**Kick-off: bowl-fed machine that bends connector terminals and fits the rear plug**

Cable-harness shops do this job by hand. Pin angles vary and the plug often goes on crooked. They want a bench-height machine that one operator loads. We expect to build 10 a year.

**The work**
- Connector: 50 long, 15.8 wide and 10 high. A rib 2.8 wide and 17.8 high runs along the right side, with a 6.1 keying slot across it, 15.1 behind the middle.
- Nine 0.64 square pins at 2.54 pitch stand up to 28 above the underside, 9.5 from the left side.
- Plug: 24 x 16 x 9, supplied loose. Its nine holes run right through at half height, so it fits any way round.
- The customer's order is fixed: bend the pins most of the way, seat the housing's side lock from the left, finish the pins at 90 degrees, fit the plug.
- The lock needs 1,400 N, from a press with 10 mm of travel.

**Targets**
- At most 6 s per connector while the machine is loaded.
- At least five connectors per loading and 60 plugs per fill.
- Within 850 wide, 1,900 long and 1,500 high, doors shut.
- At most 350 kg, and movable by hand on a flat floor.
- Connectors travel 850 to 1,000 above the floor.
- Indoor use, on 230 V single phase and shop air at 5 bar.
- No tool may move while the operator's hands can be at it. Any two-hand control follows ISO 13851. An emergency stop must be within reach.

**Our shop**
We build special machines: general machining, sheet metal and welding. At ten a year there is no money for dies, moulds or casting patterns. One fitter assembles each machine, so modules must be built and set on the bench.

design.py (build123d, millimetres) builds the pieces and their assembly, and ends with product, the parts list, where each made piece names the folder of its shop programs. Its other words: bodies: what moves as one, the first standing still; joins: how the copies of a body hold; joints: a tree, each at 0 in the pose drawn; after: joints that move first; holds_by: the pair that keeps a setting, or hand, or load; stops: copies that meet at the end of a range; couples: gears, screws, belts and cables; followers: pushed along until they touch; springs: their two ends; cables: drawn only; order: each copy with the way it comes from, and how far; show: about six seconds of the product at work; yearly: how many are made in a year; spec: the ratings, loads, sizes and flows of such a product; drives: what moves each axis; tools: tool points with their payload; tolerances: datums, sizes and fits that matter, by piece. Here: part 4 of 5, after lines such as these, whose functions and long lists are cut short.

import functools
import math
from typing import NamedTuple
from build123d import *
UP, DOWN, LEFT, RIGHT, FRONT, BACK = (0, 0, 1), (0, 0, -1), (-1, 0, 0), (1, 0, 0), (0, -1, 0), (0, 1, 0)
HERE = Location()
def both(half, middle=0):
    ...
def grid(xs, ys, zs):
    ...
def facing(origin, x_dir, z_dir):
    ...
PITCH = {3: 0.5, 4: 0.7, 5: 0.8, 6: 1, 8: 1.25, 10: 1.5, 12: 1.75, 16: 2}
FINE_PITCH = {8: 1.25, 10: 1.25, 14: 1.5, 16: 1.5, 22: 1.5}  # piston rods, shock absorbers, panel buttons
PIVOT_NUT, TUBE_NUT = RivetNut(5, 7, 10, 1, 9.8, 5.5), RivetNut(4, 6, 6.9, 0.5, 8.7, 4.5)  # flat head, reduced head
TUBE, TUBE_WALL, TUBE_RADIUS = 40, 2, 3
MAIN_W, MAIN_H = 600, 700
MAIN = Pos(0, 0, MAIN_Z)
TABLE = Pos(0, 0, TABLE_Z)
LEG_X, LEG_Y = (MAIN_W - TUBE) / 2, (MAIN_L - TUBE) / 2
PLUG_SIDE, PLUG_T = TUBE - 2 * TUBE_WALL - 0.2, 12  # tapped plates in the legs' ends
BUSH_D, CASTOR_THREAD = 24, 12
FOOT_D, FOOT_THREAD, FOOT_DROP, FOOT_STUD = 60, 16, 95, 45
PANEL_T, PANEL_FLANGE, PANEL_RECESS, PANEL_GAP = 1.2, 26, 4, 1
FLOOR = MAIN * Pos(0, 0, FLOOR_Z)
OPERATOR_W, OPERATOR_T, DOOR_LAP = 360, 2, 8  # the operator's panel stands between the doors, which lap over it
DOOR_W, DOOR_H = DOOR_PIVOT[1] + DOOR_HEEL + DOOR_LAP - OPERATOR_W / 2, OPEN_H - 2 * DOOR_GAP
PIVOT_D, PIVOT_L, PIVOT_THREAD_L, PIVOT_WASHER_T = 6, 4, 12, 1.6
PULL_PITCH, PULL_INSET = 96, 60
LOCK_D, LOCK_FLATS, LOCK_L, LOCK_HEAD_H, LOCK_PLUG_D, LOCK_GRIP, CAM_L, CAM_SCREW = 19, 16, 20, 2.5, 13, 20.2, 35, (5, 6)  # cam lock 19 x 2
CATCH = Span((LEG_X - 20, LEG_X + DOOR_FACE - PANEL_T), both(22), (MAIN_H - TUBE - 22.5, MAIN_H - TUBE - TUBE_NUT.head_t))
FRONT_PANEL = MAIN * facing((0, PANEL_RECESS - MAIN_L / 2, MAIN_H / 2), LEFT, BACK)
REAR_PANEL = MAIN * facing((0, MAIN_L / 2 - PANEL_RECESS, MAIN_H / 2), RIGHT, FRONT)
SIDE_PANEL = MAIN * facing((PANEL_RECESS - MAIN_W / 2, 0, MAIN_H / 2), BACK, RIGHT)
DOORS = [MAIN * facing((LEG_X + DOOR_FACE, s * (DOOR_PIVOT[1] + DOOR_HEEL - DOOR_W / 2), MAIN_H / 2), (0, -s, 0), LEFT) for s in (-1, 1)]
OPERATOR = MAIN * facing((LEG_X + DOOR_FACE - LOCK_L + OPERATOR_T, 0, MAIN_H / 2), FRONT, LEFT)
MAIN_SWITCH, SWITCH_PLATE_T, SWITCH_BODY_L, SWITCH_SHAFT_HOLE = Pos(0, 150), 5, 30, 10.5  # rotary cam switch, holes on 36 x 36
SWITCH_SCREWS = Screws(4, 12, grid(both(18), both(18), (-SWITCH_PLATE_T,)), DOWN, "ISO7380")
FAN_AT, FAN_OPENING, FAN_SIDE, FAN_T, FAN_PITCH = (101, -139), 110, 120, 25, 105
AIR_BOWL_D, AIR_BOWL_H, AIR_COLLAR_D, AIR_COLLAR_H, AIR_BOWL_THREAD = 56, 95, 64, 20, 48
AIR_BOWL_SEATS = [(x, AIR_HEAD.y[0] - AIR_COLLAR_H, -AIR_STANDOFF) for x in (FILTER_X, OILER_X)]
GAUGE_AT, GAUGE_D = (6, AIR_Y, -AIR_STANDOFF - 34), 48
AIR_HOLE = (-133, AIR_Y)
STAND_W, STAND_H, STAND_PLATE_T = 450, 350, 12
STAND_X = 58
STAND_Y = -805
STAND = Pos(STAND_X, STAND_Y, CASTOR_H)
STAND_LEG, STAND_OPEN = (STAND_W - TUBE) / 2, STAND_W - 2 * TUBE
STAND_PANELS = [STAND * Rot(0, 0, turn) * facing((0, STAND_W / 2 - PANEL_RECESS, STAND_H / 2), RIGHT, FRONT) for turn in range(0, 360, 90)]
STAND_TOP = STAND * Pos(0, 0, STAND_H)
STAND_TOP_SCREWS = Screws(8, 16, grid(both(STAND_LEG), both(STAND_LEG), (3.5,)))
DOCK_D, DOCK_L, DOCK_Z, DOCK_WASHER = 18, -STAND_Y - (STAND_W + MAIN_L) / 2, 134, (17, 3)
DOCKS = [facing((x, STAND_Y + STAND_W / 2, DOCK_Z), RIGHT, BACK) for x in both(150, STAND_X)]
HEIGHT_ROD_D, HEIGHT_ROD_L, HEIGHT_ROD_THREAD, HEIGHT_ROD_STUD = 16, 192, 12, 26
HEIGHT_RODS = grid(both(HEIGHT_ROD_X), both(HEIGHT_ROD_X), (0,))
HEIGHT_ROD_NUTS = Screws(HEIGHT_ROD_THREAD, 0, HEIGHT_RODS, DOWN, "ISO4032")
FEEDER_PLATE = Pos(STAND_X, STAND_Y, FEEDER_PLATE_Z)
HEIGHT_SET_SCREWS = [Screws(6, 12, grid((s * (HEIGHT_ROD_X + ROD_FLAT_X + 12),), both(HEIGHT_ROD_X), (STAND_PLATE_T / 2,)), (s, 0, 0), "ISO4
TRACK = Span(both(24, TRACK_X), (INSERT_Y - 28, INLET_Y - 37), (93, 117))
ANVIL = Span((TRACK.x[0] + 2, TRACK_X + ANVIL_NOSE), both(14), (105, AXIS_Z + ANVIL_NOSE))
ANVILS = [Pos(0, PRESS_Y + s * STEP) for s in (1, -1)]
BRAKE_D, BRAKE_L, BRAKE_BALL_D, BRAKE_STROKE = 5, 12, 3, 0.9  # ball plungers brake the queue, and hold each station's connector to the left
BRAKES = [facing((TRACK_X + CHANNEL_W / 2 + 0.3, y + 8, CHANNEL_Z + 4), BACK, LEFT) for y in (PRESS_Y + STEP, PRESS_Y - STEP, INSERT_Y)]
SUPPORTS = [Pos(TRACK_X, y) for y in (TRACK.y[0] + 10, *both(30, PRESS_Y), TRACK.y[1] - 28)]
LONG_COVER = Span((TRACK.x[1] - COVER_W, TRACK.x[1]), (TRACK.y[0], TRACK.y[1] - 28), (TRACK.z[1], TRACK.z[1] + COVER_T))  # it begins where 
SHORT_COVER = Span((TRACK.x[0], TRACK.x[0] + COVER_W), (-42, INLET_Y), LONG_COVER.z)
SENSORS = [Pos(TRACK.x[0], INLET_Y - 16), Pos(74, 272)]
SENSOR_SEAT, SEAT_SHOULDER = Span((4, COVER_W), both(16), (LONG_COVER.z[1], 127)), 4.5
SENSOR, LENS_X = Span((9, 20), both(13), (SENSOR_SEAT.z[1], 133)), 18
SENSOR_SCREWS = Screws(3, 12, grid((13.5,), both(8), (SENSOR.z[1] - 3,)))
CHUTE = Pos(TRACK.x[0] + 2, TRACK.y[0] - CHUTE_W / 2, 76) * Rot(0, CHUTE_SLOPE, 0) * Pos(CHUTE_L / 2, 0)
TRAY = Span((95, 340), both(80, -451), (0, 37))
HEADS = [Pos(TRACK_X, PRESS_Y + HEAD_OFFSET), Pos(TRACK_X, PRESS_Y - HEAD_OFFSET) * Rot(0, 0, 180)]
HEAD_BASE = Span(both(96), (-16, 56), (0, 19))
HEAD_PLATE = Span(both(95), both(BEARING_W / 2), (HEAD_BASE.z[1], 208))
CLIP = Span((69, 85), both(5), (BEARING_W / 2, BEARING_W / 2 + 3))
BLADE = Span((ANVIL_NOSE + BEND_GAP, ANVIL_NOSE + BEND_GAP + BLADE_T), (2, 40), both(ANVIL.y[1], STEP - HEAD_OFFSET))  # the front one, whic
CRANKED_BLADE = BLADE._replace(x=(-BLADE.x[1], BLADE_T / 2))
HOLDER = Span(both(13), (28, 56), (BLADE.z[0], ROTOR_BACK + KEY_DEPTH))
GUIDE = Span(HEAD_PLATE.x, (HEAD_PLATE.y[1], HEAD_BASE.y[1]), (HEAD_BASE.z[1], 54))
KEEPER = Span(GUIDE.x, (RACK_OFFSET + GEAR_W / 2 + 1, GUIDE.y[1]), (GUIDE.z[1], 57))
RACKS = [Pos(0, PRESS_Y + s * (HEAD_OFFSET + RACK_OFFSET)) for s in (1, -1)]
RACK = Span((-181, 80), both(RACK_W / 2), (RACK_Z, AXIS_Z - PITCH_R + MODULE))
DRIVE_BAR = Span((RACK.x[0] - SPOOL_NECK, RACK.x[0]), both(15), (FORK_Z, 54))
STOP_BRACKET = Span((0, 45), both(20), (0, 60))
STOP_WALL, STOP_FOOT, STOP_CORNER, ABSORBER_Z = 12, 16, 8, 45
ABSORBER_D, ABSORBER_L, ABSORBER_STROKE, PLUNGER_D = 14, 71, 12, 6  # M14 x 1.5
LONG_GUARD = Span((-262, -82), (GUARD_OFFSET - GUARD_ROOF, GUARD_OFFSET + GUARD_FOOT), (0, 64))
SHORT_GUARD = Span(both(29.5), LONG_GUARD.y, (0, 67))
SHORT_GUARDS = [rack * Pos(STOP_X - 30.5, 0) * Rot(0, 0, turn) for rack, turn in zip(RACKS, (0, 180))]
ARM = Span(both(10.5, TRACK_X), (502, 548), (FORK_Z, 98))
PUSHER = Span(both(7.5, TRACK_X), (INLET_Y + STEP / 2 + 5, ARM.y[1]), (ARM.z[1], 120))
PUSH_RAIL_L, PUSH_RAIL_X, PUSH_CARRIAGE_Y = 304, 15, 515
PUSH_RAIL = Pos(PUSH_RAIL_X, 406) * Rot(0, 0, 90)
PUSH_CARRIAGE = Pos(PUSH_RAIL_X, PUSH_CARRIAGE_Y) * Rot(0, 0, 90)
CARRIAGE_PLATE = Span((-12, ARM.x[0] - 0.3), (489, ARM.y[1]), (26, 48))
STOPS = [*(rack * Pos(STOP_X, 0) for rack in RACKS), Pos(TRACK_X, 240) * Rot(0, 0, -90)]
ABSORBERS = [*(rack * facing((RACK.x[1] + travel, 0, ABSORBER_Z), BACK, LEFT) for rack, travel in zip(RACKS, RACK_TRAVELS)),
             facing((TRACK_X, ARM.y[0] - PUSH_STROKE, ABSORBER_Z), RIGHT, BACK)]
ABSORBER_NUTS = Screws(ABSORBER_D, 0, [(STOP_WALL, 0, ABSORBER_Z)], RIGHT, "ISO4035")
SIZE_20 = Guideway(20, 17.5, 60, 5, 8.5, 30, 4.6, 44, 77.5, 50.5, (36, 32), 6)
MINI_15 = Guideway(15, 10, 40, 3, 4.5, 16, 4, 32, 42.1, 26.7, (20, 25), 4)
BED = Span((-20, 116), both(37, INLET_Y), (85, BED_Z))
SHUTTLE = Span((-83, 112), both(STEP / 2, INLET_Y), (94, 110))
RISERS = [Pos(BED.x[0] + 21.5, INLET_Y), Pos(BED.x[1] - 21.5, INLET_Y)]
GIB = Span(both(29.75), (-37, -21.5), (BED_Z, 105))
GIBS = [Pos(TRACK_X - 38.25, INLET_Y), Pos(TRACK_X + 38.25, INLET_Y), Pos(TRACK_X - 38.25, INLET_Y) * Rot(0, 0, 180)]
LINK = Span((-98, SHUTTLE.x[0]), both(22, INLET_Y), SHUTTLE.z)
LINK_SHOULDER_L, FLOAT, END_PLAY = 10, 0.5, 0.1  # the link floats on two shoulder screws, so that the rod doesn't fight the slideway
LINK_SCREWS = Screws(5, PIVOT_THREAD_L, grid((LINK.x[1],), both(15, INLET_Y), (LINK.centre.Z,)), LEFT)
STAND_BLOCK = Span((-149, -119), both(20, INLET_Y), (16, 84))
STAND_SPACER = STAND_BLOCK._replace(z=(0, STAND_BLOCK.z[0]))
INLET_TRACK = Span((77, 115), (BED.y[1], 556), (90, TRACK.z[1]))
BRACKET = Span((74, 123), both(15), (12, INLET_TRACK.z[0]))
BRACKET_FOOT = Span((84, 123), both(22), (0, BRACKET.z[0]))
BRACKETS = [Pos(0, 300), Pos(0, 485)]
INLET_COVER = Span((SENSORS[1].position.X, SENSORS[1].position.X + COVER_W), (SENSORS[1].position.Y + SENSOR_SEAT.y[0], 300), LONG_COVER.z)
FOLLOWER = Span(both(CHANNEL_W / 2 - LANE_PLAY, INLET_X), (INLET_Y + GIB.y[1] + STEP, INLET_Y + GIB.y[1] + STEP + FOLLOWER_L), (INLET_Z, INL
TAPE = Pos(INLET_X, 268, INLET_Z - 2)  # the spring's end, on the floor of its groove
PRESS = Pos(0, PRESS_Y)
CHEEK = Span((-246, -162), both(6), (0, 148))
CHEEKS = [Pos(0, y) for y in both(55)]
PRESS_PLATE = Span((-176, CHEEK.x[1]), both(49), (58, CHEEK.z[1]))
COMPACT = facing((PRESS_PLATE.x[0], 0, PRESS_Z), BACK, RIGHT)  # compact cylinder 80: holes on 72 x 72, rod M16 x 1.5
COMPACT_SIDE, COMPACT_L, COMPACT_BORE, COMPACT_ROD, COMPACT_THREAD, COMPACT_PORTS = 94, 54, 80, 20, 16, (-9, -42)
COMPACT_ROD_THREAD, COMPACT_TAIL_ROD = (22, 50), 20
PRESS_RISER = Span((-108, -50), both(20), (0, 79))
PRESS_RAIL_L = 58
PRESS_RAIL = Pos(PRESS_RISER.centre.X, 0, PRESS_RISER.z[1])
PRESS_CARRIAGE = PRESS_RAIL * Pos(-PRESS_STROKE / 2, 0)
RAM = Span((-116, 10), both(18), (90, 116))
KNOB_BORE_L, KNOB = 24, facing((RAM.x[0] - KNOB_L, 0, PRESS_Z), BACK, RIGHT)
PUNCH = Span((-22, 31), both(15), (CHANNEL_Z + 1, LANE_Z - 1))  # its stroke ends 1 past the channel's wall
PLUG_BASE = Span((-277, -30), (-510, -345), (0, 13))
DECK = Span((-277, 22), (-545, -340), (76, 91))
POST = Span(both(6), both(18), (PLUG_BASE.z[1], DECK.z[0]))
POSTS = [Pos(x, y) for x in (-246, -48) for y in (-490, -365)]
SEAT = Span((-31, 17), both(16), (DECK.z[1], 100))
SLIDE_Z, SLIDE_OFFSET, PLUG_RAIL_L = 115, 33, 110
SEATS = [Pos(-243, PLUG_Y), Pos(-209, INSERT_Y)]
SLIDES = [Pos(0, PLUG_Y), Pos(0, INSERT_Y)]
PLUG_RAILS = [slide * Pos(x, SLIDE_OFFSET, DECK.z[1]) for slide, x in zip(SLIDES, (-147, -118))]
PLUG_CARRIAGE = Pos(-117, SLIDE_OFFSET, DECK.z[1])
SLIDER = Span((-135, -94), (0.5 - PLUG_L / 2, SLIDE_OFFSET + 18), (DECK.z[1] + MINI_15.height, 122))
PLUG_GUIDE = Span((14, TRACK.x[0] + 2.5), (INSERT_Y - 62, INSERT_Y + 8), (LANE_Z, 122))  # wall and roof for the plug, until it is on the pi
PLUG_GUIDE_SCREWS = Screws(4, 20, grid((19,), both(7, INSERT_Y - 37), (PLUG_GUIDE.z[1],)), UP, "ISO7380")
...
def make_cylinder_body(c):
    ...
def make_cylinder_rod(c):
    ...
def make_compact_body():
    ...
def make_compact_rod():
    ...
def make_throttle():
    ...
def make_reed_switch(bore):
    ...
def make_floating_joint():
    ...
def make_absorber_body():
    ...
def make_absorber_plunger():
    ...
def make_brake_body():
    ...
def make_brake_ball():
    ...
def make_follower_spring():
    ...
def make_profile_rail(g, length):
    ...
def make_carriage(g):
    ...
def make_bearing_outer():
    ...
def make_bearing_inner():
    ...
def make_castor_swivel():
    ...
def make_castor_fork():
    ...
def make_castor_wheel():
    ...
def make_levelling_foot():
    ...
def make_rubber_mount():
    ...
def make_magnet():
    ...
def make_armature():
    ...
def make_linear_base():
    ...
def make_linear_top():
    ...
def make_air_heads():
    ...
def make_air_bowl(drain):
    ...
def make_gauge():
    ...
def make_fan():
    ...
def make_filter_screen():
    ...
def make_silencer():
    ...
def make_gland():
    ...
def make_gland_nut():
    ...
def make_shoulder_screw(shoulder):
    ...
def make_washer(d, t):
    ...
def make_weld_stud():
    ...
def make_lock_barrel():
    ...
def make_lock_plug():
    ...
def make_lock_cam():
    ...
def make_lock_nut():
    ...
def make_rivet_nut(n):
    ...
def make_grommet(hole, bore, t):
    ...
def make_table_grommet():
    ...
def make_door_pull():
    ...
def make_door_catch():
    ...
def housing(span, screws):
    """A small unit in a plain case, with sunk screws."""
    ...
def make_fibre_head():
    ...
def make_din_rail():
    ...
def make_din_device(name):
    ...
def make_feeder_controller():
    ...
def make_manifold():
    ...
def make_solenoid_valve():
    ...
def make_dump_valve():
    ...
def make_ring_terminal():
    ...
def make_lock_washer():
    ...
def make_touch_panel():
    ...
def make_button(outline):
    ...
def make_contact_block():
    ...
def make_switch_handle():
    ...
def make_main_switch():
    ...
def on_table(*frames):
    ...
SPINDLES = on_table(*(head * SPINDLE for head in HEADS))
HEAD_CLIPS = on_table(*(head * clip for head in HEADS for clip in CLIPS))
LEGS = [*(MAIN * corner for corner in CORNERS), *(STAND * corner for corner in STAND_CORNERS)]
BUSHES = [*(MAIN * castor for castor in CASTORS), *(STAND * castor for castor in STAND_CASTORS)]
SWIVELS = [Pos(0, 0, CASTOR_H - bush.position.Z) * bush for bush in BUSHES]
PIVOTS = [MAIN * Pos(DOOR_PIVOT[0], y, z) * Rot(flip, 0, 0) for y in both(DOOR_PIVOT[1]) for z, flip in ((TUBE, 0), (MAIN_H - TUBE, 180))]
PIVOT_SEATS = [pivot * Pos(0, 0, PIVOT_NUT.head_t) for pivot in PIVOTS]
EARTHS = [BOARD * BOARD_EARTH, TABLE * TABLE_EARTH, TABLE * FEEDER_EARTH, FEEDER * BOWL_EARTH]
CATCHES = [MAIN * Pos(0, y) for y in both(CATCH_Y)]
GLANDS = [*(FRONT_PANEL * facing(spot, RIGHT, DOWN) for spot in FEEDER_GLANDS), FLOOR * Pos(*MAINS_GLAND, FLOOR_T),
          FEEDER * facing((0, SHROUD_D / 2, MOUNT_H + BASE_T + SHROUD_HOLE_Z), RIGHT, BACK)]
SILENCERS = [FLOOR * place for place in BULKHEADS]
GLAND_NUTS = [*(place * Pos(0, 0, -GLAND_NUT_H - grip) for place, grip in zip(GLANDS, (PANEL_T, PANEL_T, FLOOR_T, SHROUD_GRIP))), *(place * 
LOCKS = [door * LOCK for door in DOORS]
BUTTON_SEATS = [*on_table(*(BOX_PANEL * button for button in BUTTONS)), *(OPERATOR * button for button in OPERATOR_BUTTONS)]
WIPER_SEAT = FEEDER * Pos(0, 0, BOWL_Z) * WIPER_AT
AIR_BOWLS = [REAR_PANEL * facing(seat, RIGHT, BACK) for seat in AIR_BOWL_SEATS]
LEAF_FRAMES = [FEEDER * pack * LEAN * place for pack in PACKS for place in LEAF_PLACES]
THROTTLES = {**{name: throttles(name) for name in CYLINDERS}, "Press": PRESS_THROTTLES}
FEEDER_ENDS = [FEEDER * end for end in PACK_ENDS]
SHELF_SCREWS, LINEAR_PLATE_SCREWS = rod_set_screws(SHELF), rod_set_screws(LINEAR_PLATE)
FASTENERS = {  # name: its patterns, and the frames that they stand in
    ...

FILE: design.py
    "Joint nut": (JOINT_NUT, on_table(*SLIDES)),
    "Lane plate screw": (LANE_PLATE_SCREWS, on_table()),
    "Lane plate dowel": (LANE_PLATE_PINS, on_table()),
    "Plug guide screw": (PLUG_GUIDE_SCREWS, on_table()),
    "Plug guide dowel": (PLUG_GUIDE_PINS, on_table()),
    "Finger nut": (FINGER_NUT, on_table()),
    "Transfer seat screw": (TRANSFER_SEAT_SCREWS, on_table()),
    "Transfer cylinder screw": (TRANSFER_CYLINDER_SCREWS, on_table()),
    "Adjuster screw": (ADJUSTER_SCREWS, on_table()),
    "Lug screw": (LUG_SCREWS, on_table()),
    "Pull bolt": (PULL_BOLT, on_table()),
    "Push bolt": (PUSH_BOLT, on_table()),
    "Junction box screw": (JUNCTION_SCREWS, on_table()),
    "Amplifier screw": (AMPLIFIER_SCREWS, on_table()),
    "Flange screw": (FLANGE_SCREWS, on_table(*FLANGES)),
    "Post set screw": (POST_SET_SCREWS, on_table(*FLANGES)),
    "Box nut": (BOX_NUTS, on_table(POST_AT)),
    "Box panel screw": (BOX_SCREWS, on_table(BOX)),
    "Clinch nut": (BOX_CLINCHES, on_table(BOX)),
    "Height rod nut": (HEIGHT_ROD_NUTS, [STAND_TOP]),
    "Stand top screw": (STAND_TOP_SCREWS, [STAND_TOP]),
    "Height set screw": (HEIGHT_SET_SCREWS, [FEEDER_PLATE]),
    "Shelf set screw": (SHELF_SCREWS + LINEAR_PLATE_SCREWS, on_table()),
    "Linear feeder screw": (LINEAR_SCREWS, on_table()),
    "Rail seat screw": (RAIL_SEAT_SCREWS, on_table()),
    "Feed rail screw": (FEED_RAIL_SCREWS, on_table()),
    "Mount screw": (MOUNT_SCREWS, [FEEDER]),
    "Lower block screw": (LOWER_BLOCK_SCREWS, FEEDER_ENDS[:3]),
    "Upper block screw": (UPPER_BLOCK_SCREWS, FEEDER_ENDS[3:]),
    "Spring screw": (SPRING_SCREWS, FEEDER_ENDS),
    "Magnet screw": (MAGNET_SCREWS, [FEEDER]),
    "Armature screw": (ARMATURE_SCREWS, [FEEDER]),
    "Shroud screw": (SHROUD_SCREWS, [FEEDER]),
    "Bowl dowel": (BOWL_PIN, [FEEDER]),
    "Bowl bolt": (BOWL_BOLT, [FEEDER]),
    "Wiper screw": (WIPER_SCREWS, [WIPER_SEAT]),
}


def placed(name):
    """Each pattern of that fastener where it stands in the machine."""
    patterns, frames = FASTENERS[name]
    return [s.at(frame) for frame in frames for s in (patterns if isinstance(patterns, list) else [patterns])]


def seats(name):
    def flats(way):
        across = Vector(BACK if abs(way.X) > 0.7 else RIGHT)
        return across - way * way.dot(across)

    return [facing(spot, flats(Vector(s.way)), s.way) for s in placed(name) for spot in s.spots]


def fit(name):
    s = placed(name)[0]
    return [seat * make_fastener(s.kind, s.d, s.length) for seat in seats(name)]


def copies(piece, frames, span=None):
    return [frame * (span.seat if span else HERE) * piece for frame in frames]


def body_of(name):
    return TABLE * CYLINDERS[name].frame * make_cylinder_body(CYLINDERS[name])


def rod_of(name):
    return TABLE * CYLINDERS[name].frame * Pos(0, 0, CYLINDERS[name].out) * make_cylinder_rod(CYLINDERS[name])


def switches_of(bore):
    return copies(make_reed_switch(bore), on_table(*(place for name, c in CYLINDERS.items() if c.bore == bore for place in switches(name))))


def device_frame(name):
    return BOARD * Pos(DEVICES[name][1], DIN_ROWS[DEVICES[name][0]])


def device(name):
    return device_frame(name) * make_din_device(name)


TUBE_GRIPS = {"End panel screw": PANEL_T, "Side panel screw": PANEL_T, "Board screw": BOARD_T, "Catch screw": CATCH.size[2], "Stand panel screw": PANEL_T}
TUBE_NUTS = [seat * Pos(0, 0, -grip - TUBE_NUT.head_t) for name, grip in TUBE_GRIPS.items() for seat in seats(name)]
LOW_RAIL, HIGH_RAIL = TUBE / 2, MAIN_H - TUBE / 2
STAND_SIDES = [STAND * Rot(0, 0, turn) * Pos(STAND_LEG, 0) for turn in range(0, 360, 90)]

if __name__ == "__main__":
    assembly = Compound(children=[
        TABLE * make_table(),  # Table-1
        *copies(make_main_leg(), [place * Pos(0, 0, MAIN_H / 2) for place in LEGS[:4]]),  # Main leg
        MAIN * Pos(0, -LEG_Y, LOW_RAIL) * make_dock_rail(),  # Dock rail-1
        MAIN * Pos(0, -LEG_Y, HIGH_RAIL) * make_end_rail(),  # End rail-1
        MAIN * Pos(0, LEG_Y, LOW_RAIL) * make_board_rail(),  # Board rail-1
        MAIN * Pos(0, LEG_Y, HIGH_RAIL) * make_coupling_rail(),  # Coupling rail-1
        MAIN * Pos(-LEG_X, 0, HIGH_RAIL) * make_top_side_rail(),  # Top side rail-1
        MAIN * Pos(LEG_X, 0, HIGH_RAIL) * make_door_rail(),  # Door rail-1
        *copies(make_castor_rail(), [MAIN * Pos(x, 0, LOW_RAIL) for x in both(LEG_X)]),  # Castor rail
        FLOOR * make_floor(),  # Floor-1
        OPERATOR * make_operator_panel(),  # Operator panel-1
        *copies(make_stand_leg(), [place * Pos(0, 0, STAND_H / 2) for place in LEGS[4:]]),  # Stand leg
        *copies(make_stand_castor_rail(), [side * Pos(0, 0, LOW_RAIL) for side in STAND_SIDES[::2]]),  # Stand castor rail
        *copies(make_stand_rail(), [side * Pos(0, 0, LOW_RAIL) for side in STAND_SIDES[1::2]]),  # Stand rail
        *copies(make_stand_rail(), [side * Pos(0, 0, STAND_H - TUBE / 2) for side in STAND_SIDES]),  # Stand rail
        *copies(make_dock_boss(), DOCKS),  # Dock boss
        *copies(make_washer(*DOCK_WASHER), [dock * Pos(0, 0, DOCK_L + TUBE_WALL) for dock in DOCKS]),  # Dock washer
        *copies(make_foot_plug(), LEGS),  # Foot plug
        *copies(make_top_plug(), [place * Pos(0, 0, (MAIN_H if k < 4 else STAND_H) - PLUG_T) for k, place in enumerate(LEGS)]),  # Top plug
        *copies(make_castor_bush(), BUSHES),  # Castor bush
        *copies(make_castor_spacer(), SWIVELS[:4]),  # Castor spacer
        *copies(make_castor_swivel(), SWIVELS),  # Castor swivel
        *copies(make_castor_fork(), SWIVELS),  # Castor fork
        *copies(make_castor_wheel(), SWIVELS),  # Castor wheel
        *copies(make_levelling_foot(), LEGS),  # Levelling foot
        FRONT_PANEL * make_front_panel(),  # Front panel-1
        REAR_PANEL * make_rear_panel(),  # Rear panel-1
        SIDE_PANEL * make_side_panel(),  # Side panel-1
        *copies(make_stand_panel(), STAND_PANELS),  # Stand panel
        *copies(make_door(), DOORS),  # Door
        *copies(make_door_pull(), [door * Pos(DOOR_W / 2 - PULL_INSET, 0) * Rot(0, 0, 180) for door in DOORS]),  # Door pull
        *copies(make_rivet_nut(PIVOT_NUT), PIVOTS),  # Pivot rivet nut
        *copies(make_rivet_nut(TUBE_NUT), TUBE_NUTS),  # Tube rivet nut
        *copies(make_shoulder_screw(PIVOT_L), PIVOT_SEATS),  # Pivot screw
        *copies(make_washer(12, PIVOT_WASHER_T), PIVOT_SEATS[::2]),  # Pivot washer
        *copies(make_door_catch(), CATCHES, CATCH),  # Door catch
        *copies(make_lock_barrel(), LOCKS),  # Lock barrel
        *copies(make_lock_plug(), LOCKS),  # Lock plug
        *copies(make_lock_cam(), LOCKS),  # Lock cam
        *copies(make_lock_nut(), LOCKS),  # Lock barrel nut
        OPERATOR * MAIN_SWITCH * make_main_switch(),  # Main switch-1
        OPERATOR * MAIN_SWITCH * make_switch_handle(),  # Switch handle-1
        *copies(make_gland(), GLANDS),  # Cable gland
        *copies(make_gland_nut(), GLAND_NUTS),  # Gland nut
        *copies(make_silencer(), SILENCERS),  # Exhaust silencer
        REAR_PANEL * Pos(FAN_AT) * make_filter_screen(),  # Fan filter-1
        REAR_PANEL * Pos(*FAN_AT, PANEL_T) * make_fan(),  # Fan-1
        REAR_PANEL * make_air_heads(),  # Air unit-1
        AIR_BOWLS[0] * make_air_bowl(True),  # Filter bowl-1
        AIR_BOWLS[1] * make_air_bowl(False),  # Oiler bowl-1
        REAR_PANEL * facing(GAUGE_AT, RIGHT, DOWN) * make_gauge(),  # Pressure gauge-1

        BOARD * BOARD_SHEET.seat * make_board(),  # Mounting board-1
        BOARD * ROOF * make_drip_roof(),  # Drip roof-1
        *copies(make_din_rail(), [BOARD * Pos(DIN_X, y) for y in DIN_ROWS]),  # DIN rail
        device("Breaker"),  # Breaker-1
        device("Contactor"),  # Contactor-1
        device("Power supply"),  # Power supply-1
        device("Safety relay"),  # Safety relay-1
        device("Mains terminals"),  # Mains terminals-1
        device("PLC"),  # PLC-1
        device("Signal terminals"),  # Signal terminals-1
        *copies(make_feeder_controller(), [BOARD * place for place in CONTROLLERS]),  # Feeder controller
        BOARD * MANIFOLD.seat * make_manifold(),  # Valve manifold-1
        *copies(make_solenoid_valve(), [BOARD * place for place in VALVE_PLACES]),  # Solenoid valve
        BOARD * DUMP_VALVE.seat * make_dump_valve(),  # Dump valve-1
        *copies(make_weld_stud(), STUDS),  # Earth stud
        *copies(make_ring_terminal(), EARTHS + STUDS),  # Earth terminal
        *copies(make_lock_washer(), [place * Pos(0, 0, LUG_T) for place in EARTHS + STUDS]),  # Earth lock washer
        *copies(make_table_grommet(), on_table(*(Pos(drop) for drop in DROPS.values()))),  # Table grommet
        REAR_PANEL * Pos(*AIR_HOLE, PANEL_T) * make_grommet(16, 12, 1.5),  # Hose grommet-1

        *copies(make_head_base(), on_table(*HEADS), HEAD_BASE),  # Head base
        *copies(make_head_plate(), on_table(*HEADS), HEAD_PLATE),  # Head plate
        *copies(make_bearing_outer(), SPINDLES),  # Bearing outer ring
        *copies(make_bearing_inner(), SPINDLES),  # Bearing inner ring
        *copies(make_bearing_clip(), HEAD_CLIPS, CLIP),  # Bearing clip
        *copies(make_rotor(), SPINDLES),  # Rotor
        *copies(make_ring_gear(), SPINDLES),  # Ring gear
        SPINDLES[0] * HOLDER.seat * make_blade_holder(),  # Blade holder-1
        SPINDLES[1] * HOLDER.seat * make_front_holder(),  # Front holder-1
        SPINDLES[0] * CRANKED_BLADE.seat * make_rear_blade(),  # Rear blade-1
        SPINDLES[1] * BLADE.seat * make_front_blade(),  # Front blade-1
        *copies(make_rack_guide(), on_table(*HEADS), GUIDE),  # Rack guide
        *copies(make_rack_keeper(), on_table(*HEADS), KEEPER),  # Rack keeper
        *copies(make_rack(), on_table(*RACKS), RACK),  # Rack
        *copies(make_drive_bar(), on_table(*RACKS), DRIVE_BAR),  # Drive bar
        *copies(make_coupling(), on_table(*SPOOLS[:2])),  # Rack coupling
        *copies(make_stop_bracket(), on_table(*STOPS), STOP_BRACKET),  # Stop bracket
        *copies(make_absorber_body(), on_table(*ABSORBERS)),  # Shock absorber
        *copies(make_absorber_plunger(), on_table(*ABSORBERS)),  # Absorber plunger
        TABLE * RACKS[0] * LONG_GUARD.seat * make_long_guard(),  # Long guard-1
        *copies(make_short_guard(), on_table(*SHORT_GUARDS), SHORT_GUARD),  # Short guard

        *copies(make_track_support(), on_table(*SUPPORTS)),  # Track support
        TABLE * TRACK.seat * make_track(),  # Track-1
        TABLE * LONG_COVER.seat * make_long_cover(),  # Long cover-1
        *copies(make_anvil(), on_table(*ANVILS), ANVIL),  # Anvil
        *copies(make_brake_body(), on_table(*BRAKES)),  # Ball plunger, thread lock
        *copies(make_brake_ball(), on_table(*BRAKES)),  # Plunger ball
        TABLE * SHORT_COVER.seat * make_short_cover(),  # Short cover-1
        *copies(make_sensor_seat(), on_table(*SENSORS), SENSOR_SEAT),  # Sensor seat
        *copies(housing(SENSOR, SENSOR_SCREWS), on_table(*SENSORS), SENSOR),  # Photo sensor
        TABLE * CHUTE * make_chute(),  # Chute-1
        TABLE * TRAY.seat * make_tray(),  # Tray-1
        TABLE * PUSH_RAIL * make_profile_rail(SIZE_20, PUSH_RAIL_L),  # Push rail-1
        TABLE * PUSH_CARRIAGE * make_carriage(SIZE_20),  # Push carriage-1
        TABLE * CARRIAGE_PLATE.seat * make_carriage_plate(),  # Carriage plate-1
        TABLE * ARM.seat * make_push_arm(),  # Push arm-1

        TABLE * PUSHER.seat * make_pusher(),  # Pusher-1
        TABLE * SPOOLS[2] * make_coupling(),  # Push coupling-1

        *copies(make_bed_riser(), on_table(*RISERS)),  # Bed riser
        TABLE * BED.seat * make_shuttle_bed(),  # Shuttle bed-1
        *copies(make_gib(), on_table(*GIBS), GIB),  # Gib
        TABLE * SHUTTLE.seat * make_inlet_shuttle(),  # Inlet shuttle-1
        TABLE * LINK.seat * make_shuttle_link(),  # Shuttle link-1
        *copies(make_shoulder_screw(LINK_SHOULDER_L), on_table(*(facing(spot, BACK, LEFT) for spot in LINK_SCREWS.spots))),  # Link screw, thread lock
        TABLE * STAND_SPACER.seat * make_stand_spacer(),  # Stand spacer-1
        TABLE * STAND_BLOCK.seat * make_cylinder_stand(),  # Cylinder stand-1
        *copies(make_bracket_foot(), on_table(*BRACKETS), BRACKET_FOOT),  # Bracket foot
        *copies(make_inlet_bracket(), on_table(*BRACKETS), BRACKET),  # Inlet bracket
        TABLE * INLET_TRACK.seat * make_inlet_track(),  # Inlet track-1
        TABLE * INLET_COVER.seat * make_inlet_cover(),  # Inlet cover-1
        TABLE * FOLLOWER.seat * make_follower(),  # Follower-1
        TABLE * TAPE * make_follower_spring(),  # Follower spring-1

        *copies(make_press_cheek(), on_table(*(PRESS * cheek for cheek in CHEEKS)), CHEEK),  # Press cheek
        TABLE * PRESS * PRESS_PLATE.seat * make_press_plate(),  # Press plate-1
        TABLE * PRESS * COMPACT * make_compact_body(),  # Press cylinder-1
        TABLE * PRESS * COMPACT * make_compact_rod(),  # Press rod-1
        TABLE * PRESS * PRESS_RISER.seat * make_press_riser(),  # Press riser-1
        TABLE * PRESS * PRESS_RAIL * make_profile_rail(MINI_15, PRESS_RAIL_L),  # Press rail-1
        TABLE * PRESS * PRESS_CARRIAGE * make_carriage(MINI_15),  # Press carriage-1
        TABLE * PRESS * KNOB * make_ram_coupling(),  # Ram coupling-1
        TABLE * PRESS * RAM.seat * make_ram(),  # Ram-1
        TABLE * PRESS * PUNCH.seat * make_punch(),  # Punch-1

        TABLE * PLUG_BASE.seat * make_plug_base(),  # Plug base-1
        *copies(make_deck_post(), on_table(*POSTS), POST),  # Deck post
        TABLE * DECK.seat * make_deck(),  # Deck-1
        *copies(make_cylinder_seat(), on_table(*SEATS), SEAT),  # Cylinder seat
        *copies(make_profile_rail(MINI_15, PLUG_RAIL_L), on_table(*PLUG_RAILS)),  # Plug rail
        *copies(make_carriage(MINI_15), on_table(*(slide * PLUG_CARRIAGE for slide in SLIDES))),  # Plug carriage
        TABLE * SLIDES[0] * SLIDER.seat * make_plug_shuttle(),  # Plug shuttle-1
        TABLE * SLIDES[1] * SLIDER.seat * make_plug_inserter(),  # Plug inserter-1
        *copies(make_floating_joint(), on_table(*(slide * JOINT for slide in SLIDES))),  # Floating joint
        TABLE * LANE_PLATE.seat * make_lane_plate(),  # Lane plate-1
        TABLE * PLUG_GUIDE.seat * make_plug_guide(),  # Plug guide-1
        TABLE * FIBRE * make_fibre_head(),  # Fibre head-1
        TABLE * FINGER.seat * make_transfer_finger(),  # Transfer pusher-1
        TABLE * TRANSFER_SEAT.seat * make_transfer_seat(),  # Transfer seat-1
        TABLE * ADJUSTER.seat * make_adjuster_block(),  # Adjuster block-1
        TABLE * LUG.seat * make_adjuster_lug(),  # Adjuster lug-1
        TABLE * JUNCTION.seat * housing(JUNCTION, JUNCTION_SCREWS),  # Junction box-1
        TABLE * AMPLIFIER.seat * housing(AMPLIFIER, AMPLIFIER_SCREWS),  # Fibre amplifier-1

        body_of("Rear rack"),  # Rear rack cylinder-1
        rod_of("Rear rack"),  # Rear rack rod-1
        body_of("Front rack"),  # Front rack cylinder-1
        rod_of("Front rack"),  # Front rack rod-1
        body_of("Push"),  # Push cylinder-1
        rod_of("Push"),  # Push rod-1
        body_of("Inlet"),  # Inlet cylinder-1
        rod_of("Inlet"),  # Inlet rod-1
        body_of("Shuttle"),  # Shuttle cylinder-1
        rod_of("Shuttle"),  # Shuttle rod-1
        body_of("Insert"),  # Insert cylinder-1
        rod_of("Insert"),  # Insert rod-1
        body_of("Transfer"),  # Transfer cylinder-1
        rod_of("Transfer"),  # Transfer rod-1
        *copies(make_throttle(), on_table(*(place for pair in THROTTLES.values() for place in pair))),  # Throttle
        *switches_of(32),  # Reed switch 32
        *switches_of(25),  # Reed switch 25
        *switches_of(20),  # Reed switch 20

        TABLE * FLANGES[0] * make_post_flange(),  # Foot flange-1
        TABLE * FLANGES[1] * make_post_flange(),  # Top flange-1
        TABLE * POST_AT * Pos(0, 0, FLANGE_FLOOR) * make_post(),  # Post-1
        TABLE * BOX * make_control_box(),  # Control box-1
        TABLE * BOX_PANEL * make_box_panel(),  # Box panel-1
        TABLE * BOX_PANEL * Pos(SCREEN_AT) * make_touch_panel(),  # Touch panel-1
        *copies(make_button([(29, -6), (22, -8), (22, -14), (40, -16), (40, -22), (30, -25), (0, -25)]), BUTTON_SEATS[::3]),  # Emergency stop button
        BUTTON_SEATS[1] * make_button([(29, -11), (23, -11), (23, -12), (0, -12)]),  # Start button-1
        BUTTON_SEATS[2] * make_button([(29, -11), (23, -11), (23, -12), (0, -12)]),  # Reset button-1
        *copies(make_button([(40, 0), (40, -22), (34, -22), (34, -16), (0, -16)]), BUTTON_SEATS[4:]),  # Two-hand button
        *copies(make_contact_block(), [seat * Pos(0, 0, BOX_T) for seat in BUTTON_SEATS]),  # Contact block

        STAND_TOP * make_stand_top(),  # Stand top-1
        *copies(make_height_rod(), [STAND_TOP * Pos(x, y, STAND_PLATE_T) * Rot(0, 0, 180 * (x < 0)) for x, y, _ in HEIGHT_RODS]),  # Height rod
        FEEDER_PLATE * make_feeder_plate(),  # Feeder plate-1
        *copies(make_shelf_rod(), on_table(*(Pos(x, y, SHELF_ROD_Z[0]) for x, y, _ in SHELF_RODS))),  # Shelf rod, thread lock
        TABLE * SHELF.seat * make_shelf(),  # Shelf-1
        TABLE * LINEAR_PLATE.seat * make_linear_plate(),  # Linear plate-1
        TABLE * LINEAR_BASE.seat * make_linear_base(),  # Linear feeder base-1
        TABLE * LINEAR_TOP.seat * make_linear_top(),  # Linear feeder top-1
        TABLE * RAIL_SEAT.seat * make_rail_seat(),  # Rail seat-1
        TABLE * FEED_RAIL.seat * make_feed_rail(),  # Feed rail-1
        TABLE * FEED_COVER.seat * make_feed_cover(),  # Feed cover-1
        *copies(make_rubber_mount(), [FEEDER * Pos(spot) for spot in MOUNTS]),  # Rubber mount
        FEEDER * Pos(0, 0, MOUNT_H) * make_feeder_base(),  # Feeder base-1
        *copies(make_spring_block(), FEEDER_ENDS, SPRING_BLOCK),  # Spring block
        *copies(make_leaf_spring(), LEAF_FRAMES),  # Leaf spring
        *copies(make_spring_clamp(), [end * LEAN * Pos(0, -LEAF_HOLES / 2, -PACK_T / 2 - CLAMP_T) for end in FEEDER_ENDS]),  # Spring clamp
        FEEDER * MAGNET_STAND.seat * make_magnet_stand(),  # Magnet stand-1
        FEEDER * MAGNET_SHIM.seat * make_magnet_shim(),  # Magnet shim-1
        FEEDER * MAGNET.seat * make_magnet(),  # Magnet-1
        FEEDER * ARMATURE.seat * make_armature(),  # Armature-1
        FEEDER * Pos(0, 0, BOWL_Z - TOP_PLATE_T) * make_top_plate(),  # Top plate-1
        FEEDER * Pos(0, 0, MOUNT_H + BASE_T) * make_shroud(),  # Drive cover-1
        FEEDER * Pos(0, 0, BOWL_Z) * make_bowl(),  # Bowl-1
        WIPER_SEAT * WIPER.seat * make_wiper(),  # Wiper-1

        *fit("Foot nut"),  # Foot nut
        *fit("End panel screw"),  # End panel screw
        *fit("Side panel screw"),  # Side panel screw
        *fit("Stand panel screw"),  # Stand panel screw
        *fit("Pull screw"),  # Pull screw, thread lock
        *fit("Catch screw"),  # Catch screw
        *fit("Fan screw"),  # Fan screw
        *fit("Air unit screw"),  # Air unit screw
        *fit("Air unit nut"),  # Air unit nut
        *fit("Board screw"),  # Board screw
        *fit("DIN rail screw"),  # DIN rail screw
        *fit("Controller screw"),  # Controller screw
        *fit("Manifold screw"),  # Manifold screw
        *fit("Dump valve screw"),  # Dump valve screw
        *fit("Roof screw"),  # Roof screw
        *fit("Earth screw"),  # Earth screw
        *fit("Earth nut"),  # Earth nut
        *fit("Switch screw"),  # Switch screw
        *fit("Dock screw"),  # Dock screw
        *fit("Table screw"),  # Table screw
        *fit("Head base screw"),  # Head base screw
        *fit("Head base dowel"),  # Head base dowel
        *fit("Head plate screw"),  # Head plate screw
        *fit("Head plate dowel"),  # Head plate dowel
        *fit("Clip screw"),  # Clip screw, thread lock
        *fit("Gear screw"),  # Gear screw, thread lock
        *fit("Gear dowel"),  # Gear dowel
        *fit("Holder screw"),  # Holder screw, thread lock
        *fit("Blade screw"),  # Blade screw, thread lock
        *fit("Guide screw"),  # Guide screw
        *fit("Drive bar screw"),  # Drive bar screw, thread lock
        *fit("Coupling nut"),  # Coupling nut
        *fit("Hung cylinder screw"),  # Hung cylinder screw
        *fit("Stop bracket screw"),  # Stop bracket screw
        *fit("Absorber nut"),  # Absorber nut
        *fit("Long guard screw"),  # Long guard screw
        *fit("Short guard screw"),  # Short guard screw
        *fit("Support screw"),  # Support screw
        *fit("Track screw"),  # Track screw
        *fit("Long cover screw"),  # Long cover screw
        *fit("Short cover screw"),  # Short cover screw
        *fit("Support dowel"),  # Support dowel
        *fit("Track dowel"),  # Track dowel
        *fit("Anvil screw"),  # Anvil screw, thread lock
        *fit("Sensor screw"),  # Sensor screw
        *fit("Chute screw"),  # Chute screw
        *fit("Push rail screw"),  # Push rail screw
        *fit("Push carriage screw"),  # Push carriage screw
        *fit("Arm screw"),  # Arm screw
        *fit("Pusher screw"),  # Pusher screw
        *fit("Riser screw"),  # Riser screw
        *fit("Bed screw"),  # Bed screw
        *fit("Gib screw"),  # Gib screw
        *fit("Riser dowel"),  # Riser dowel
        *fit("Bed dowel"),  # Bed dowel
        *fit("Link nut"),  # Link nut
        *fit("Cylinder stand screw"),  # Cylinder stand screw
        *fit("Inlet cylinder screw"),  # Inlet cylinder screw
        *fit("Bracket screw"),  # Bracket screw
        *fit("Inlet track screw"),  # Inlet track screw
        *fit("Bracket dowel"),  # Bracket dowel
        *fit("Inlet track dowel"),  # Inlet track dowel
        *fit("Inlet cover screw"),  # Inlet cover screw
        *fit("Follower screw"),  # Follower screw, thread lock
        *fit("Tape screw"),  # Tape screw, thread lock
        *fit("Cheek screw"),  # Cheek screw
        *fit("Press plate screw"),  # Press plate screw
        *fit("Press cylinder screw"),  # Press cylinder screw
        *fit("Press riser screw"),  # Press riser screw
        *fit("Press riser dowel"),  # Press riser dowel
        *fit("Press rail screw"),  # Press rail screw
        *fit("Ram screw"),  # Ram screw
        *fit("Ram nut"),  # Ram nut
        *fit("Punch screw"),  # Punch screw
        *fit("Plug base screw"),  # Plug base screw
        *fit("Deck screw"),  # Deck screw
        *fit("Seat screw"),  # Seat screw
        *fit("Plug rail screw"),  # Plug rail screw
        *fit("Slider screw"),  # Slider screw
        *fit("Joint nut"),  # Joint nut
        *fit("Lane plate screw"),  # Lane plate screw
        *fit("Lane plate dowel"),  # Lane plate dowel
        *fit("Plug guide screw"),  # Plug guide screw
        *fit("Plug guide dowel"),  # Plug guide dowel
        *fit("Finger nut"),  # Finger nut
        *fit("Transfer seat screw"),  # Transfer seat screw
        *fit("Transfer cylinder screw"),  # Transfer cylinder screw
        *fit("Adjuster screw"),  # Adjuster screw
        *fit("Lug screw"),  # Lug screw
        *fit("Pull bolt"),  # Pull bolt
        *fit("Push bolt"),  # Push bolt
        *fit("Junction box screw"),  # Junction box screw
        *fit("Amplifier screw"),  # Amplifier screw
        *fit("Flange screw"),  # Flange screw
        *fit("Post set screw"),  # Post set screw
        *fit("Box nut"),  # Box nut
        *fit("Box panel screw"),  # Box panel screw
        *fit("Clinch nut"),  # Clinch nut
        *fit("Height rod nut"),  # Height rod nut
        *fit("Stand top screw"),  # Stand top screw
        *fit("Height set screw"),  # Height set screw, thread lock
        *fit("Shelf set screw"),  # Shelf set screw, thread lock
        *fit("Linear feeder screw"),  # Linear feeder screw
        *fit("Rail seat screw"),  # Rail seat screw, thread lock
        *fit("Feed rail screw"),  # Feed rail screw, thread lock
        *fit("Mount screw"),  # Mount screw, thread lock
        *fit("Lower block screw"),  # Lower block screw, thread lock
        *fit("Upper block screw"),  # Upper block screw, thread lock
        *fit("Spring screw"),  # Spring screw, thread lock
        *fit("Magnet screw"),  # Magnet screw, thread lock
        *fit("Armature screw"),  # Armature screw, thread lock
        *fit("Shroud screw"),  # Shroud screw, thread lock
        *fit("Bowl dowel"),  # Bowl dowel
        *fit("Bowl bolt"),  # Bowl bolt, thread lock
        *fit("Wiper screw"),  # Wiper screw, thread lock
    ])


# ---- Pieces ----
STEEL, C45, TOOL_STEEL, ALUMINIUM, SHEET = "mild steel S235", "steel C45", "tool steel O1", "aluminium 6061-T6", "steel DC01"
WHITE, BLUE, LILAC, GREEN, CYAN, RED = "#f4f4f8 paint", "#1010f5 paint", "#bcbcff", "#14f014", "#18e8f0", "#f01414"
TEAL, YELLOW, SALMON, MAGENTA, VIOLET = "#14c8dc", "#f8f414", "#ffb8a8", "#f414f4", "#7c1cf4"
# Paint is for the outside only: channels, lanes, slideways, seats and the pads under earth terminals are masked and stay bare
MADE = {  # name: material, finish, and the piece whose shape it shares
    "Table": (STEEL, LILAC), "Main leg": (STEEL, WHITE), "End rail": (STEEL, WHITE), "Board rail": (STEEL, WHITE), "Coupling rail": (STEEL, WHITE),
    "Top side rail": (STEEL, WHITE), "Door rail": (STEEL, WHITE), "Castor rail": (STEEL, WHITE), "Floor": (SHEET, WHITE), "Stand leg": (STEEL, WHITE),
    "Stand castor rail": (STEEL, WHITE), "Stand rail": (STEEL, WHITE), "Foot plug": (STEEL, WHITE), "Top plug": (STEEL, WHITE), "Castor bush": (STEEL, WHITE),
    "Castor spacer": (STEEL, "zinc steel"), "Front panel": (SHEET, BLUE), "Rear panel": (SHEET, BLUE), "Side panel": (SHEET, BLUE), "Stand panel": (SHEET, BLUE),
    "Door": (SHEET, BLUE), "Mounting board": (STEEL, "zinc steel"),
    "Head base": (ALUMINIUM, "#ff9cfc"), "Head plate": (STEEL, GREEN), "Bearing clip": (STEEL, MAGENTA), "Rotor": (C45, YELLOW), "Ring gear": (C45, "ground steel"),
    "Blade holder": (C45, RED), "Rear blade": (TOOL_STEEL, "ground steel"), "Front blade": (TOOL_STEEL, "ground steel"), "Rack guide": ("cast iron", CYAN),
    "Rack keeper": ("phosphor bronze", "bronze"), "Rack": (C45, "ground steel"), "Drive bar": (STEEL, "#1414f0"), "Rack coupling": (C45, MAGENTA),
    "Push coupling": (C45, YELLOW, "Rack coupling"), "Stop bracket": (STEEL, VIOLET), "Long guard": (SHEET, WHITE), "Short guard": (SHEET, WHITE),
    "Track support": (STEEL, "#24f4c8"), "Track": (C45, "#ffffa0"), "Long cover": (C45, "blackened steel"), "Short cover": (C45, "blackened steel"),
    "Sensor seat": (ALUMINIUM, RED), "Chute": ("stainless steel 304", "stainless steel"), "Tray": ("PA12", "#5cf8f8 plastic"),
    "Carriage plate": (ALUMINIUM, "#a85410"), "Push arm": (STEEL, RED), "Pusher": (C45, CYAN),
    "Bed riser": (ALUMINIUM, CYAN), "Shuttle bed": ("cast iron", RED), "Gib": (C45, GREEN), "Inlet shuttle": (C45, "#ffd8d8"), "Shuttle link": (STEEL, "#ff8418"),
    "Stand spacer": (ALUMINIUM, RED), "Cylinder stand": (ALUMINIUM, RED), "Bracket foot": (ALUMINIUM, GREEN), "Inlet bracket": (ALUMINIUM, YELLOW), "Inlet track": (C45, CYAN),
    "Press cheek": (STEEL, CYAN), "Press plate": (STEEL, CYAN), "Press riser": (ALUMINIUM, LILAC), "Ram": (C45, "#b860b8"), "Punch": (TOOL_STEEL, "ground steel"),
    "Plug base": (ALUMINIUM, SALMON), "Deck post": (ALUMINIUM, "#70c0ff"), "Deck": (ALUMINIUM, "#fff4ff"), "Cylinder seat": (ALUMINIUM, "#50f8d0"),
    "Plug shuttle": (C45, RED), "Plug inserter": (C45, RED), "Lane plate": (C45, LILAC), "Transfer pusher": (C45, RED), "Transfer seat": (ALUMINIUM, "#50f8d0"),
    "Adjuster block": (STEEL, MAGENTA), "Adjuster lug": (STEEL, "zinc steel"),
    "Foot flange": (STEEL, GREEN), "Top flange": (STEEL, SALMON, "Foot flange"), "Post": (STEEL, WHITE), "Control box": (SHEET, BLUE), "Box panel": (SHEET, BLUE),
    "Stand top": (STEEL, "#98f878"), "Height rod": (C45, RED), "Feeder plate": (STEEL, WHITE), "Shelf rod": (C45, "#ffc8c0"), "Shelf": (ALUMINIUM, "#88fcfc"),
    "Linear plate": (STEEL, "#ff3cc0"), "Rail seat": (ALUMINIUM, "#c8ffa0"), "Feed rail": (ALUMINIUM, LILAC), "Feed cover": ("aluminium 5052-H32", "#e0a070"),
    "Feeder base": (STEEL, TEAL), "Spring block": (STEEL, "blackened steel"), "Leaf spring": ("spring steel", "blackened steel"), "Spring clamp": (STEEL, "zinc steel"),
    "Magnet stand": (ALUMINIUM, "aluminium"), "Magnet shim": ("stainless steel 304", "stainless steel"),
    "Top plate": (ALUMINIUM, "aluminium"), "Drive cover": (SHEET, TEAL), "Bowl": (ALUMINIUM, TEAL), "Wiper": ("stainless steel 304", "stainless steel"),
    "Anvil": (TOOL_STEEL, "ground steel"), "Front holder": (C45, RED), "Ram coupling": (C45, "blackened steel"), "Plug guide": (C45, "blackened steel"),
    "Inlet cover": (C45, "blackened steel"), "Follower": ("acetal (POM)", "black plastic"),
    "Dock rail": (STEEL, WHITE), "Dock boss": (STEEL, WHITE), "Operator panel": (SHEET, WHITE), "Drip roof": (SHEET, "zinc steel"),
}
FINE_THREADED = {"Coupling nut", "Absorber nut", "Link nut", "Ram nut"}
THREAD_LOCKED = {"Gear screw", "Holder screw", "Blade screw", "Drive bar screw", "Clip screw", "Spring screw", "Lower block screw", "Upper block screw", "Armature screw", "Magnet screw",
                 "Bowl bolt", "Feed rail screw", "Rail seat screw", "Shroud screw", "Mount screw", "Pull screw", "Shelf rod", "Height set screw", "Shelf set screw",
                 "Anvil screw", "Ball plunger", "Link screw", "Follower screw", "Tape screw", "Wiper screw"}


def label(name):
    return f"{name}, thread lock" if name in THREAD_LOCKED else name


def made(name, material, finish, shape=None):
    return {"folder": (shape or name).lower().replace(" ", "_"), "material": material, "finish": f"{finish} paint" if len(finish) == 7 and finish[0] == "#" else finish,
            **({"threads": THREADS[name]} if name in THREADS else {})}


def standard(name):
    s = placed(name)[0]
    size = f"{s.d}x{s.length}" if s.kind == "ISO2338" else f"M{s.d}x{FINE_PITCH[s.d]}" if name in FINE_THREADED else f"M{s.d}x{s.length}" if s.length else f"M{s.d}"
    return {"bought": f"{s.kind} {size}"}


def thread(male, d, start, way, length, pitch=None):
    return {"male": male, "d": d, "pitch": pitch or PITCH[d], "from": list(start), "to": list(Vector(start) + Vector(way) * length)}


def rod_seat(span, nut, deep):
    """The tapped hole behind a lock nut."""
    return [thread(False, nut.d, nut.at(span.seat.inverse()).spots[0], -Vector(nut.way), deep, FINE_PITCH[nut.d])]


THREADS = {
    "Foot plug": [thread(False, FOOT_THREAD, (0, 0, 0), UP, PLUG_T)],
    "Height rod": [thread(True, HEIGHT_ROD_THREAD, (0, 0, -HEIGHT_ROD_STUD), UP, HEIGHT_ROD_STUD - 3.5)],
    "Feeder plate": [thread(False, SHELF_ROD_D, (x - STAND_X, y - STAND_Y, 0), UP, STAND_PLATE_T) for x, y, _ in SHELF_RODS],
    "Shelf rod": [thread(True, SHELF_ROD_D, (0, 0, 0), UP, SHELF_ROD_THREAD_L)],
    "Shuttle link": rod_seat(LINK, LINK_NUT, LINK.size[0]), "Transfer pusher": rod_seat(FINGER, FINGER_NUT, 14),
    "Stop bracket": rod_seat(STOP_BRACKET, ABSORBER_NUTS, STOP_WALL),
}


def unit(name, finish, grams, material="steel", *threads):
    return {"bought": name, "finish": finish, "material": material, "grams": grams, **({"threads": list(threads)} if threads else {})}


def push_force(bore, rod=0):
    """At 0.5 MPa."""
    return round(0.5 * math.pi / 4 * (bore ** 2 - rod ** 2))


def cylinder_pieces(name):
    c = CYLINDERS[name]
    sold, d = f"round air cylinder {c.bore} x {c.stroke}, direct mount, magnetic piston, {push_force(c.bore)} N at 5 bar", ROD_THREAD[c.bore]
    return {f"{name} cylinder": unit(sold, "#f0f0f4 paint", round(c.bore * (5 + c.stroke / 35)), "stainless steel 304 and aluminium",
                                     *(thread(False, PORT_D, port, (-c.side, 0, 0), 6, 0.907) for port in ports(c))),
            f"{name} rod": unit(sold, "chrome", round(ROD_D[c.bore] ** 2 * (c.stroke + 70) / 160 + c.bore), "stainless steel",
                                thread(True, d, (0, 0, ROD_END), DOWN, ROD_THREAD_L[c.bore], FINE_PITCH[d]))}


def guideway_pieces(name, g, size, length, grams):
    sold = f"profile rail and carriage {size}, standard, {length} long"
    return {f"{name} rail": unit(sold, "ground steel", round(grams[0] * length), "bearing steel"),
            f"{name} carriage": unit(sold, "ground steel", grams[1], "bearing steel",
                                     *(thread(False, g.screw, spot, DOWN, g.deep) for spot in grid(both(g.holes[0] / 2), both(g.holes[1] / 2), (g.height,))))}


CASTOR, AIR_UNIT = "swivel castor 75 x 40 polyurethane, stem M12, 100 kg", "filter-regulator and lubricator G3/8, 10 bar"
BEARING, ABSORBER = "deep-groove ball bearing 6020, 100 x 150 x 24, 60 kN", "shock absorber M14 x 1.5, 12 stroke, spring return"
COMPACT_UNIT = f"compact air cylinder 80 x 10, adjustable stroke, with two reed switches, {push_force(COMPACT_BORE, COMPACT_TAIL_ROD)} N at 5 bar"
ISLAND, LINEAR_FEEDER = "valve manifold with eight 5/2 solenoid valves, 24 V 2 W, common exhaust", "linear vibratory feeder drive, electromagnetic actuator 230 V 20 VA"
VIBRATOR = "vibrator magnet with armature, electromagnetic actuator 230 V 120 VA, 600 N"
AIR_BOWL_NECK = thread(True, AIR_BOWL_THREAD, (0, 0, 0), UP, 10, 2)
BUTTON_THREAD = thread(True, BUTTON_D, (0, 0, 0), UP, 14, FINE_PITCH[BUTTON_D])
CAM_LOCK = "cam lock 19 x 20, 2 keys, keyed alike"
LOCK_THREAD, CAM_THREAD = thread(True, LOCK_D, (0, 0, 0), DOWN, LOCK_L, 1), thread(True, CAM_SCREW[0], (0, 0, -LOCK_GRIP), UP, CAM_SCREW[1])
BALL_PLUNGER = "ball plunger M5 x 12, slot, steel, 6 to 12 N"
BOUGHT = {
    "Castor swivel": unit(CASTOR, f"{GREEN} paint", 110, "steel", thread(True, CASTOR_THREAD, (0, 0, 0), UP, 25)),
    "Castor fork": unit(CASTOR, BLUE, 230), "Castor wheel": unit(CASTOR, "dark grey plastic", 170, "polyurethane on nylon"),
    "Levelling foot": unit("levelling foot M16 x 110, base 60, 800 kg", "zinc steel", 360, "steel", thread(True, FOOT_THREAD, (0, 0, FOOT_STUD), DOWN, 105)),
    "Door pull": unit("edge pull, 96 centres", "aluminium", 30, "aluminium", *(thread(False, 4, (0, y, 0), DOWN, 7.5) for y in both(PULL_PITCH / 2))),
    **{label(name): unit(f"shoulder screw 6 x {shoulder}, M5 x 12", "blackened steel", grams, "steel", thread(True, 5, (0, 0, 0), DOWN, PIVOT_THREAD_L))
       for name, shoulder, grams in (("Pivot screw", PIVOT_L, 5), ("Link screw", LINK_SHOULDER_L, 6))},
    **{name: unit(f"blind rivet nut M{n.d}, {head} head, sheet 0.5-3, steel, as set", "zinc steel", grams, "zinc steel", thread(False, n.d, (0, 0, -n.deep), UP, n.threaded))
       for name, n, head, grams in (("Pivot rivet nut", PIVOT_NUT, "flat", 2), ("Tube rivet nut", TUBE_NUT, "reduced", 1))},
    "Hose grommet": unit("rubber grommet for a 16 mm hole, 16 x 12, 1.5 mm panel", "black rubber", 1.2, "rubber") | {"flexible": True},
    "Table grommet": unit("push-in sleeve grommet 13 x 9, 18 long", "black rubber", 1.6, "rubber"),
    "Pivot washer": {"bought": "NYLON M6"},
    "Door catch": unit("magnetic catch 40 N", "white plastic", 35, "PA6 and ferrite"),
    "Lock barrel": unit(CAM_LOCK, "chrome", 22, "zinc alloy", LOCK_THREAD),
    "Lock plug": unit(CAM_LOCK, "chrome", 17, "zinc alloy", {**CAM_THREAD, "male": False}),
    "Lock cam": unit("straight cam 35 for a cam lock 19, with its screw", "zinc steel", 12, "steel", CAM_THREAD),
    "Lock barrel nut": unit("nut M19 x 1 for a cam lock", "zinc steel", 3, "steel", thread(False, LOCK_D, (0, 0, -PANEL_T), DOWN, 3, 1)),
    "Main switch": unit("rotary cam main switch, two poles and earth terminal, 230 V 16 A, shrouded", "black plastic", 90, "PA6",
                        *(thread(False, 4, (x, y, OPERATOR_T), UP, 7) for x, y, _ in SWITCH_SCREWS.spots)),
    "Switch handle": unit("main switch handle with front plate 48 x 48, for a padlock", "red plastic", 30, "PA6"),
    "Dock washer": unit("thick washer M6, DIN 7349, 6.4 x 17 x 3", "zinc steel", 4.6, "zinc steel"),
    "Earth stud": unit("large-flange earthing weld stud M4 x 10, flange 10", "copper", 1.4, "steel", thread(True, STUD_NUT.d, (0, 0, 0), UP, STUD_L)),
    "Exhaust silencer": unit("bulkhead push-in fitting 10, M16 x 1.5, with flat sintered silencer, open to air", "brass", 30, "brass", thread(True, 16, (0, 0, 0), UP, BULKHEAD_L, 1.5)),
    "Cable gland": {"bought": "GLAND M16"},
    "Gland nut": unit("gland lock nut M16 x 1.5", "grey plastic", 2, "PA6", thread(False, 16, (0, 0, 0), UP, 5, 1.5)),
    "Fan filter": unit("round fan dust filter 120 with a ring magnet in its rim, fine mesh, open to air", "#10a8e0 plastic", 15, "PP and ferrite magnet"),
    "Fan": unit("fan 120 x 25, 24 V 3 W", "black plastic", 150, "PBT", *(thread(False, 4, spot, UP, FAN_T) for spot in grid(both(FAN_PITCH / 2), both(FAN_PITCH / 2), (0,)))),
    "Air unit": unit(AIR_UNIT, "dark grey paint", 700, "aluminium", thread(False, PORT_D, GAUGE_AT, UP, 9, 0.907),
                     *(thread(False, AIR_BOWL_THREAD, seat, BACK, 13, 2) for seat in AIR_BOWL_SEATS)),
    "Filter bowl": unit(AIR_UNIT, WHITE, 130, "PC and steel", AIR_BOWL_NECK), "Oiler bowl": unit(AIR_UNIT, WHITE, 120, "PC and steel", AIR_BOWL_NECK),
    "Pressure gauge": unit("pressure gauge 48, 10 bar, back entry G1/8", WHITE, 60, "steel", thread(True, PORT_D, (0, 0, 0), DOWN, 7, 0.907)),
    "DIN rail": unit("DIN rail 35 x 7.5, 270 long", "zinc steel", 90),
    "Breaker": unit("circuit breaker, two poles, 230 V 6 A", "light grey plastic", 220, "PA6"),
    "Contactor": unit("contactor 230 V 9 A, coil 24 V", "dark grey plastic", 330, "PA6"),
    "Power supply": unit("DIN rail power supply 230 V to 24 V, 100 W", "aluminium", 450, "aluminium"),
    "Safety relay": unit("configurable safety relay 24 V: two-channel stop, two-hand control, monitored reset", "yellow plastic", 190, "PA6"),
    "Mains terminals": unit("terminal blocks with earth, 230 V 20 A", "grey plastic", 100, "PA6"),
    "PLC": unit("PLC 24 V 6 W, 24 inputs, 16 outputs", "dark grey plastic", 600, "PC-ABS V0"),
    "Signal terminals": unit("three-level sensor terminal blocks 24 V", "grey plastic", 150, "PA6"),
    "Feeder controller": unit("vibratory feeder controller 230 V 1.5 A", "light grey paint", 450, "aluminium"),
    "Valve manifold": unit(ISLAND, "aluminium", 650, "aluminium"), "Solenoid valve": unit(ISLAND, "light grey plastic", 110, "aluminium"),
    "Dump valve": unit("3/2 soft-start and dump valve G3/8 with pressure switch, 24 V 3 W", "aluminium", 320, "aluminium"),
    "Earth terminal": unit("ring terminal M4", "brass", 1, "copper"), "Earth lock washer": unit("spring lock washer M4, DIN 127 B, 4.1 x 7.6 x 0.9", "zinc steel", 0.2, "zinc steel"),
    "Bearing outer ring": unit(BEARING, "ground steel", 500, "bearing steel"), "Bearing inner ring": unit(BEARING, "chrome", 650, "bearing steel"),
    "Shock absorber": unit(ABSORBER, "nickel", 65, "steel", thread(True, ABSORBER_D, (0, 0, 0), DOWN, ABSORBER_L, FINE_PITCH[ABSORBER_D])),
    "Absorber plunger": unit(ABSORBER, "chrome", 8),

    label("Ball plunger"): unit(BALL_PLUNGER, "blackened steel", 1.4, "mild steel", thread(True, BRAKE_D, (0, 0, 0), DOWN, BRAKE_L)),
    "Plunger ball": unit(BALL_PLUNGER, "chrome", 0.11),
    "Follower spring": unit("constant-force spring 0.15 x 8, 380 long, 2.2 N", "stainless steel", 3.6, "stainless steel 301"),
    "Photo sensor": unit("flat photoelectric sensor 24 V, lens in its mounting face, background suppression set to 22 mm", f"{GREEN} plastic", 12, "PBT"),
    "Fibre head": unit("fibre sensor head M4", "nickel", 3, "brass", thread(True, 4, (0, 0, 0), DOWN, 9)),
    "Fibre amplifier": unit("fibre sensor amplifier 24 V", f"{SALMON} plastic", 20, "PC"),
    "Junction box": unit("sensor junction box 24 V, four ports", f"{YELLOW} plastic", 60, "PBT"),
    "Floating joint": unit("floating joint M8 x 1.25", "chrome", 80, "steel", thread(True, 8, (0, 0, 0), UP, JOINT_STUD), thread(False, 8, (0, 0, -JOINT_L), UP, 12)),
    "Press cylinder": unit(COMPACT_UNIT, WHITE, 950, "aluminium", *(thread(False, PORT_D, (0, -COMPACT_SIDE / 2, z), BACK, 6, 0.907) for z in COMPACT_PORTS)),
    "Press rod": unit(COMPACT_UNIT, "chrome", 800, "steel", thread(True, COMPACT_THREAD, (0, 0, COMPACT_ROD_THREAD[0]), UP, 28, FINE_PITCH[COMPACT_THREAD])),
    "Throttle": unit("meter-out throttle elbow G1/8, 6 mm push-in", "nickel", 17, "brass", thread(True, PORT_D, (0, 0, 0), DOWN, 5, 0.907)),
    **{f"Reed switch {bore}": unit(f"reed switch 24 V with spring clip for a {bore} cylinder", "black plastic", 8, "PA6") for bore in BARREL_D},
    "Touch panel": unit("touch panel 4.3 inch, 24 V 5 W, snap-in", "black plastic", 300, "PC-ABS V0"),
    "Emergency stop button": unit("emergency stop button 22 mm, twist release", "red plastic", 40, "PA6", BUTTON_THREAD),
    "Start button": unit("push button 22 mm, green", "green plastic", 20, "PA6", BUTTON_THREAD),
    "Reset button": unit("push button 22 mm, blue", "blue plastic", 20, "PA6", BUTTON_THREAD),
    "Two-hand button": unit("push button 22 mm with guard collar, black", "black plastic", 30, "PA6", BUTTON_THREAD),
    "Contact block": unit("contact block with ring nut, two contacts, 24 V", "black plastic", 30, "PA6", {**BUTTON_THREAD, "male": False}),
    "Linear feeder base": unit(LINEAR_FEEDER, "#c8c8bc paint", 1300),
    "Linear feeder top": unit(LINEAR_FEEDER, "#c8c8bc paint", 170, "aluminium",
                              *(thread(False, 4, spot, DOWN, 8) for spot in RAIL_SEAT_SCREWS.at(LINEAR_TOP.seat.inverse() * Pos(0, 0, -RAIL_SEAT.size[2])).spots)),
    "Rubber mount": unit("rubber mount 60 x 50, M8 stud and M8 nut", f"{TEAL} rubber", 230, "rubber NR and steel",
                         thread(True, MOUNT_THREAD, (0, 0, MOUNT_H), UP, MOUNT_STUD), thread(False, MOUNT_THREAD, (0, 0, 0), UP, 15)),
    "Magnet": unit(VIBRATOR, "black plastic", 1400, "iron and copper"),
    "Armature": unit(VIBRATOR, "blackened steel", 330, "iron", *(thread(False, 6, (0, y, 0), UP, ARMATURE.size[2]) for _, y, _ in ARMATURE_SCREWS.spots)),
    **{key: value for name in CYLINDERS for key, value in cylinder_pieces(name).items()},
    **guideway_pieces("Push", SIZE_20, "20", PUSH_RAIL_L, (2.2, 300)),
    **guideway_pieces("Press", MINI_15, "miniature 15", PRESS_RAIL_L, (1.06, 59)),
    **guideway_pieces("Plug", MINI_15, "miniature 15", PLUG_RAIL_L, (1.06, 59)),
}


# ---- Names of copies ----
def some(name, *numbers):
    return [f"{label(name)}-{k}" for k in numbers or (1,)]
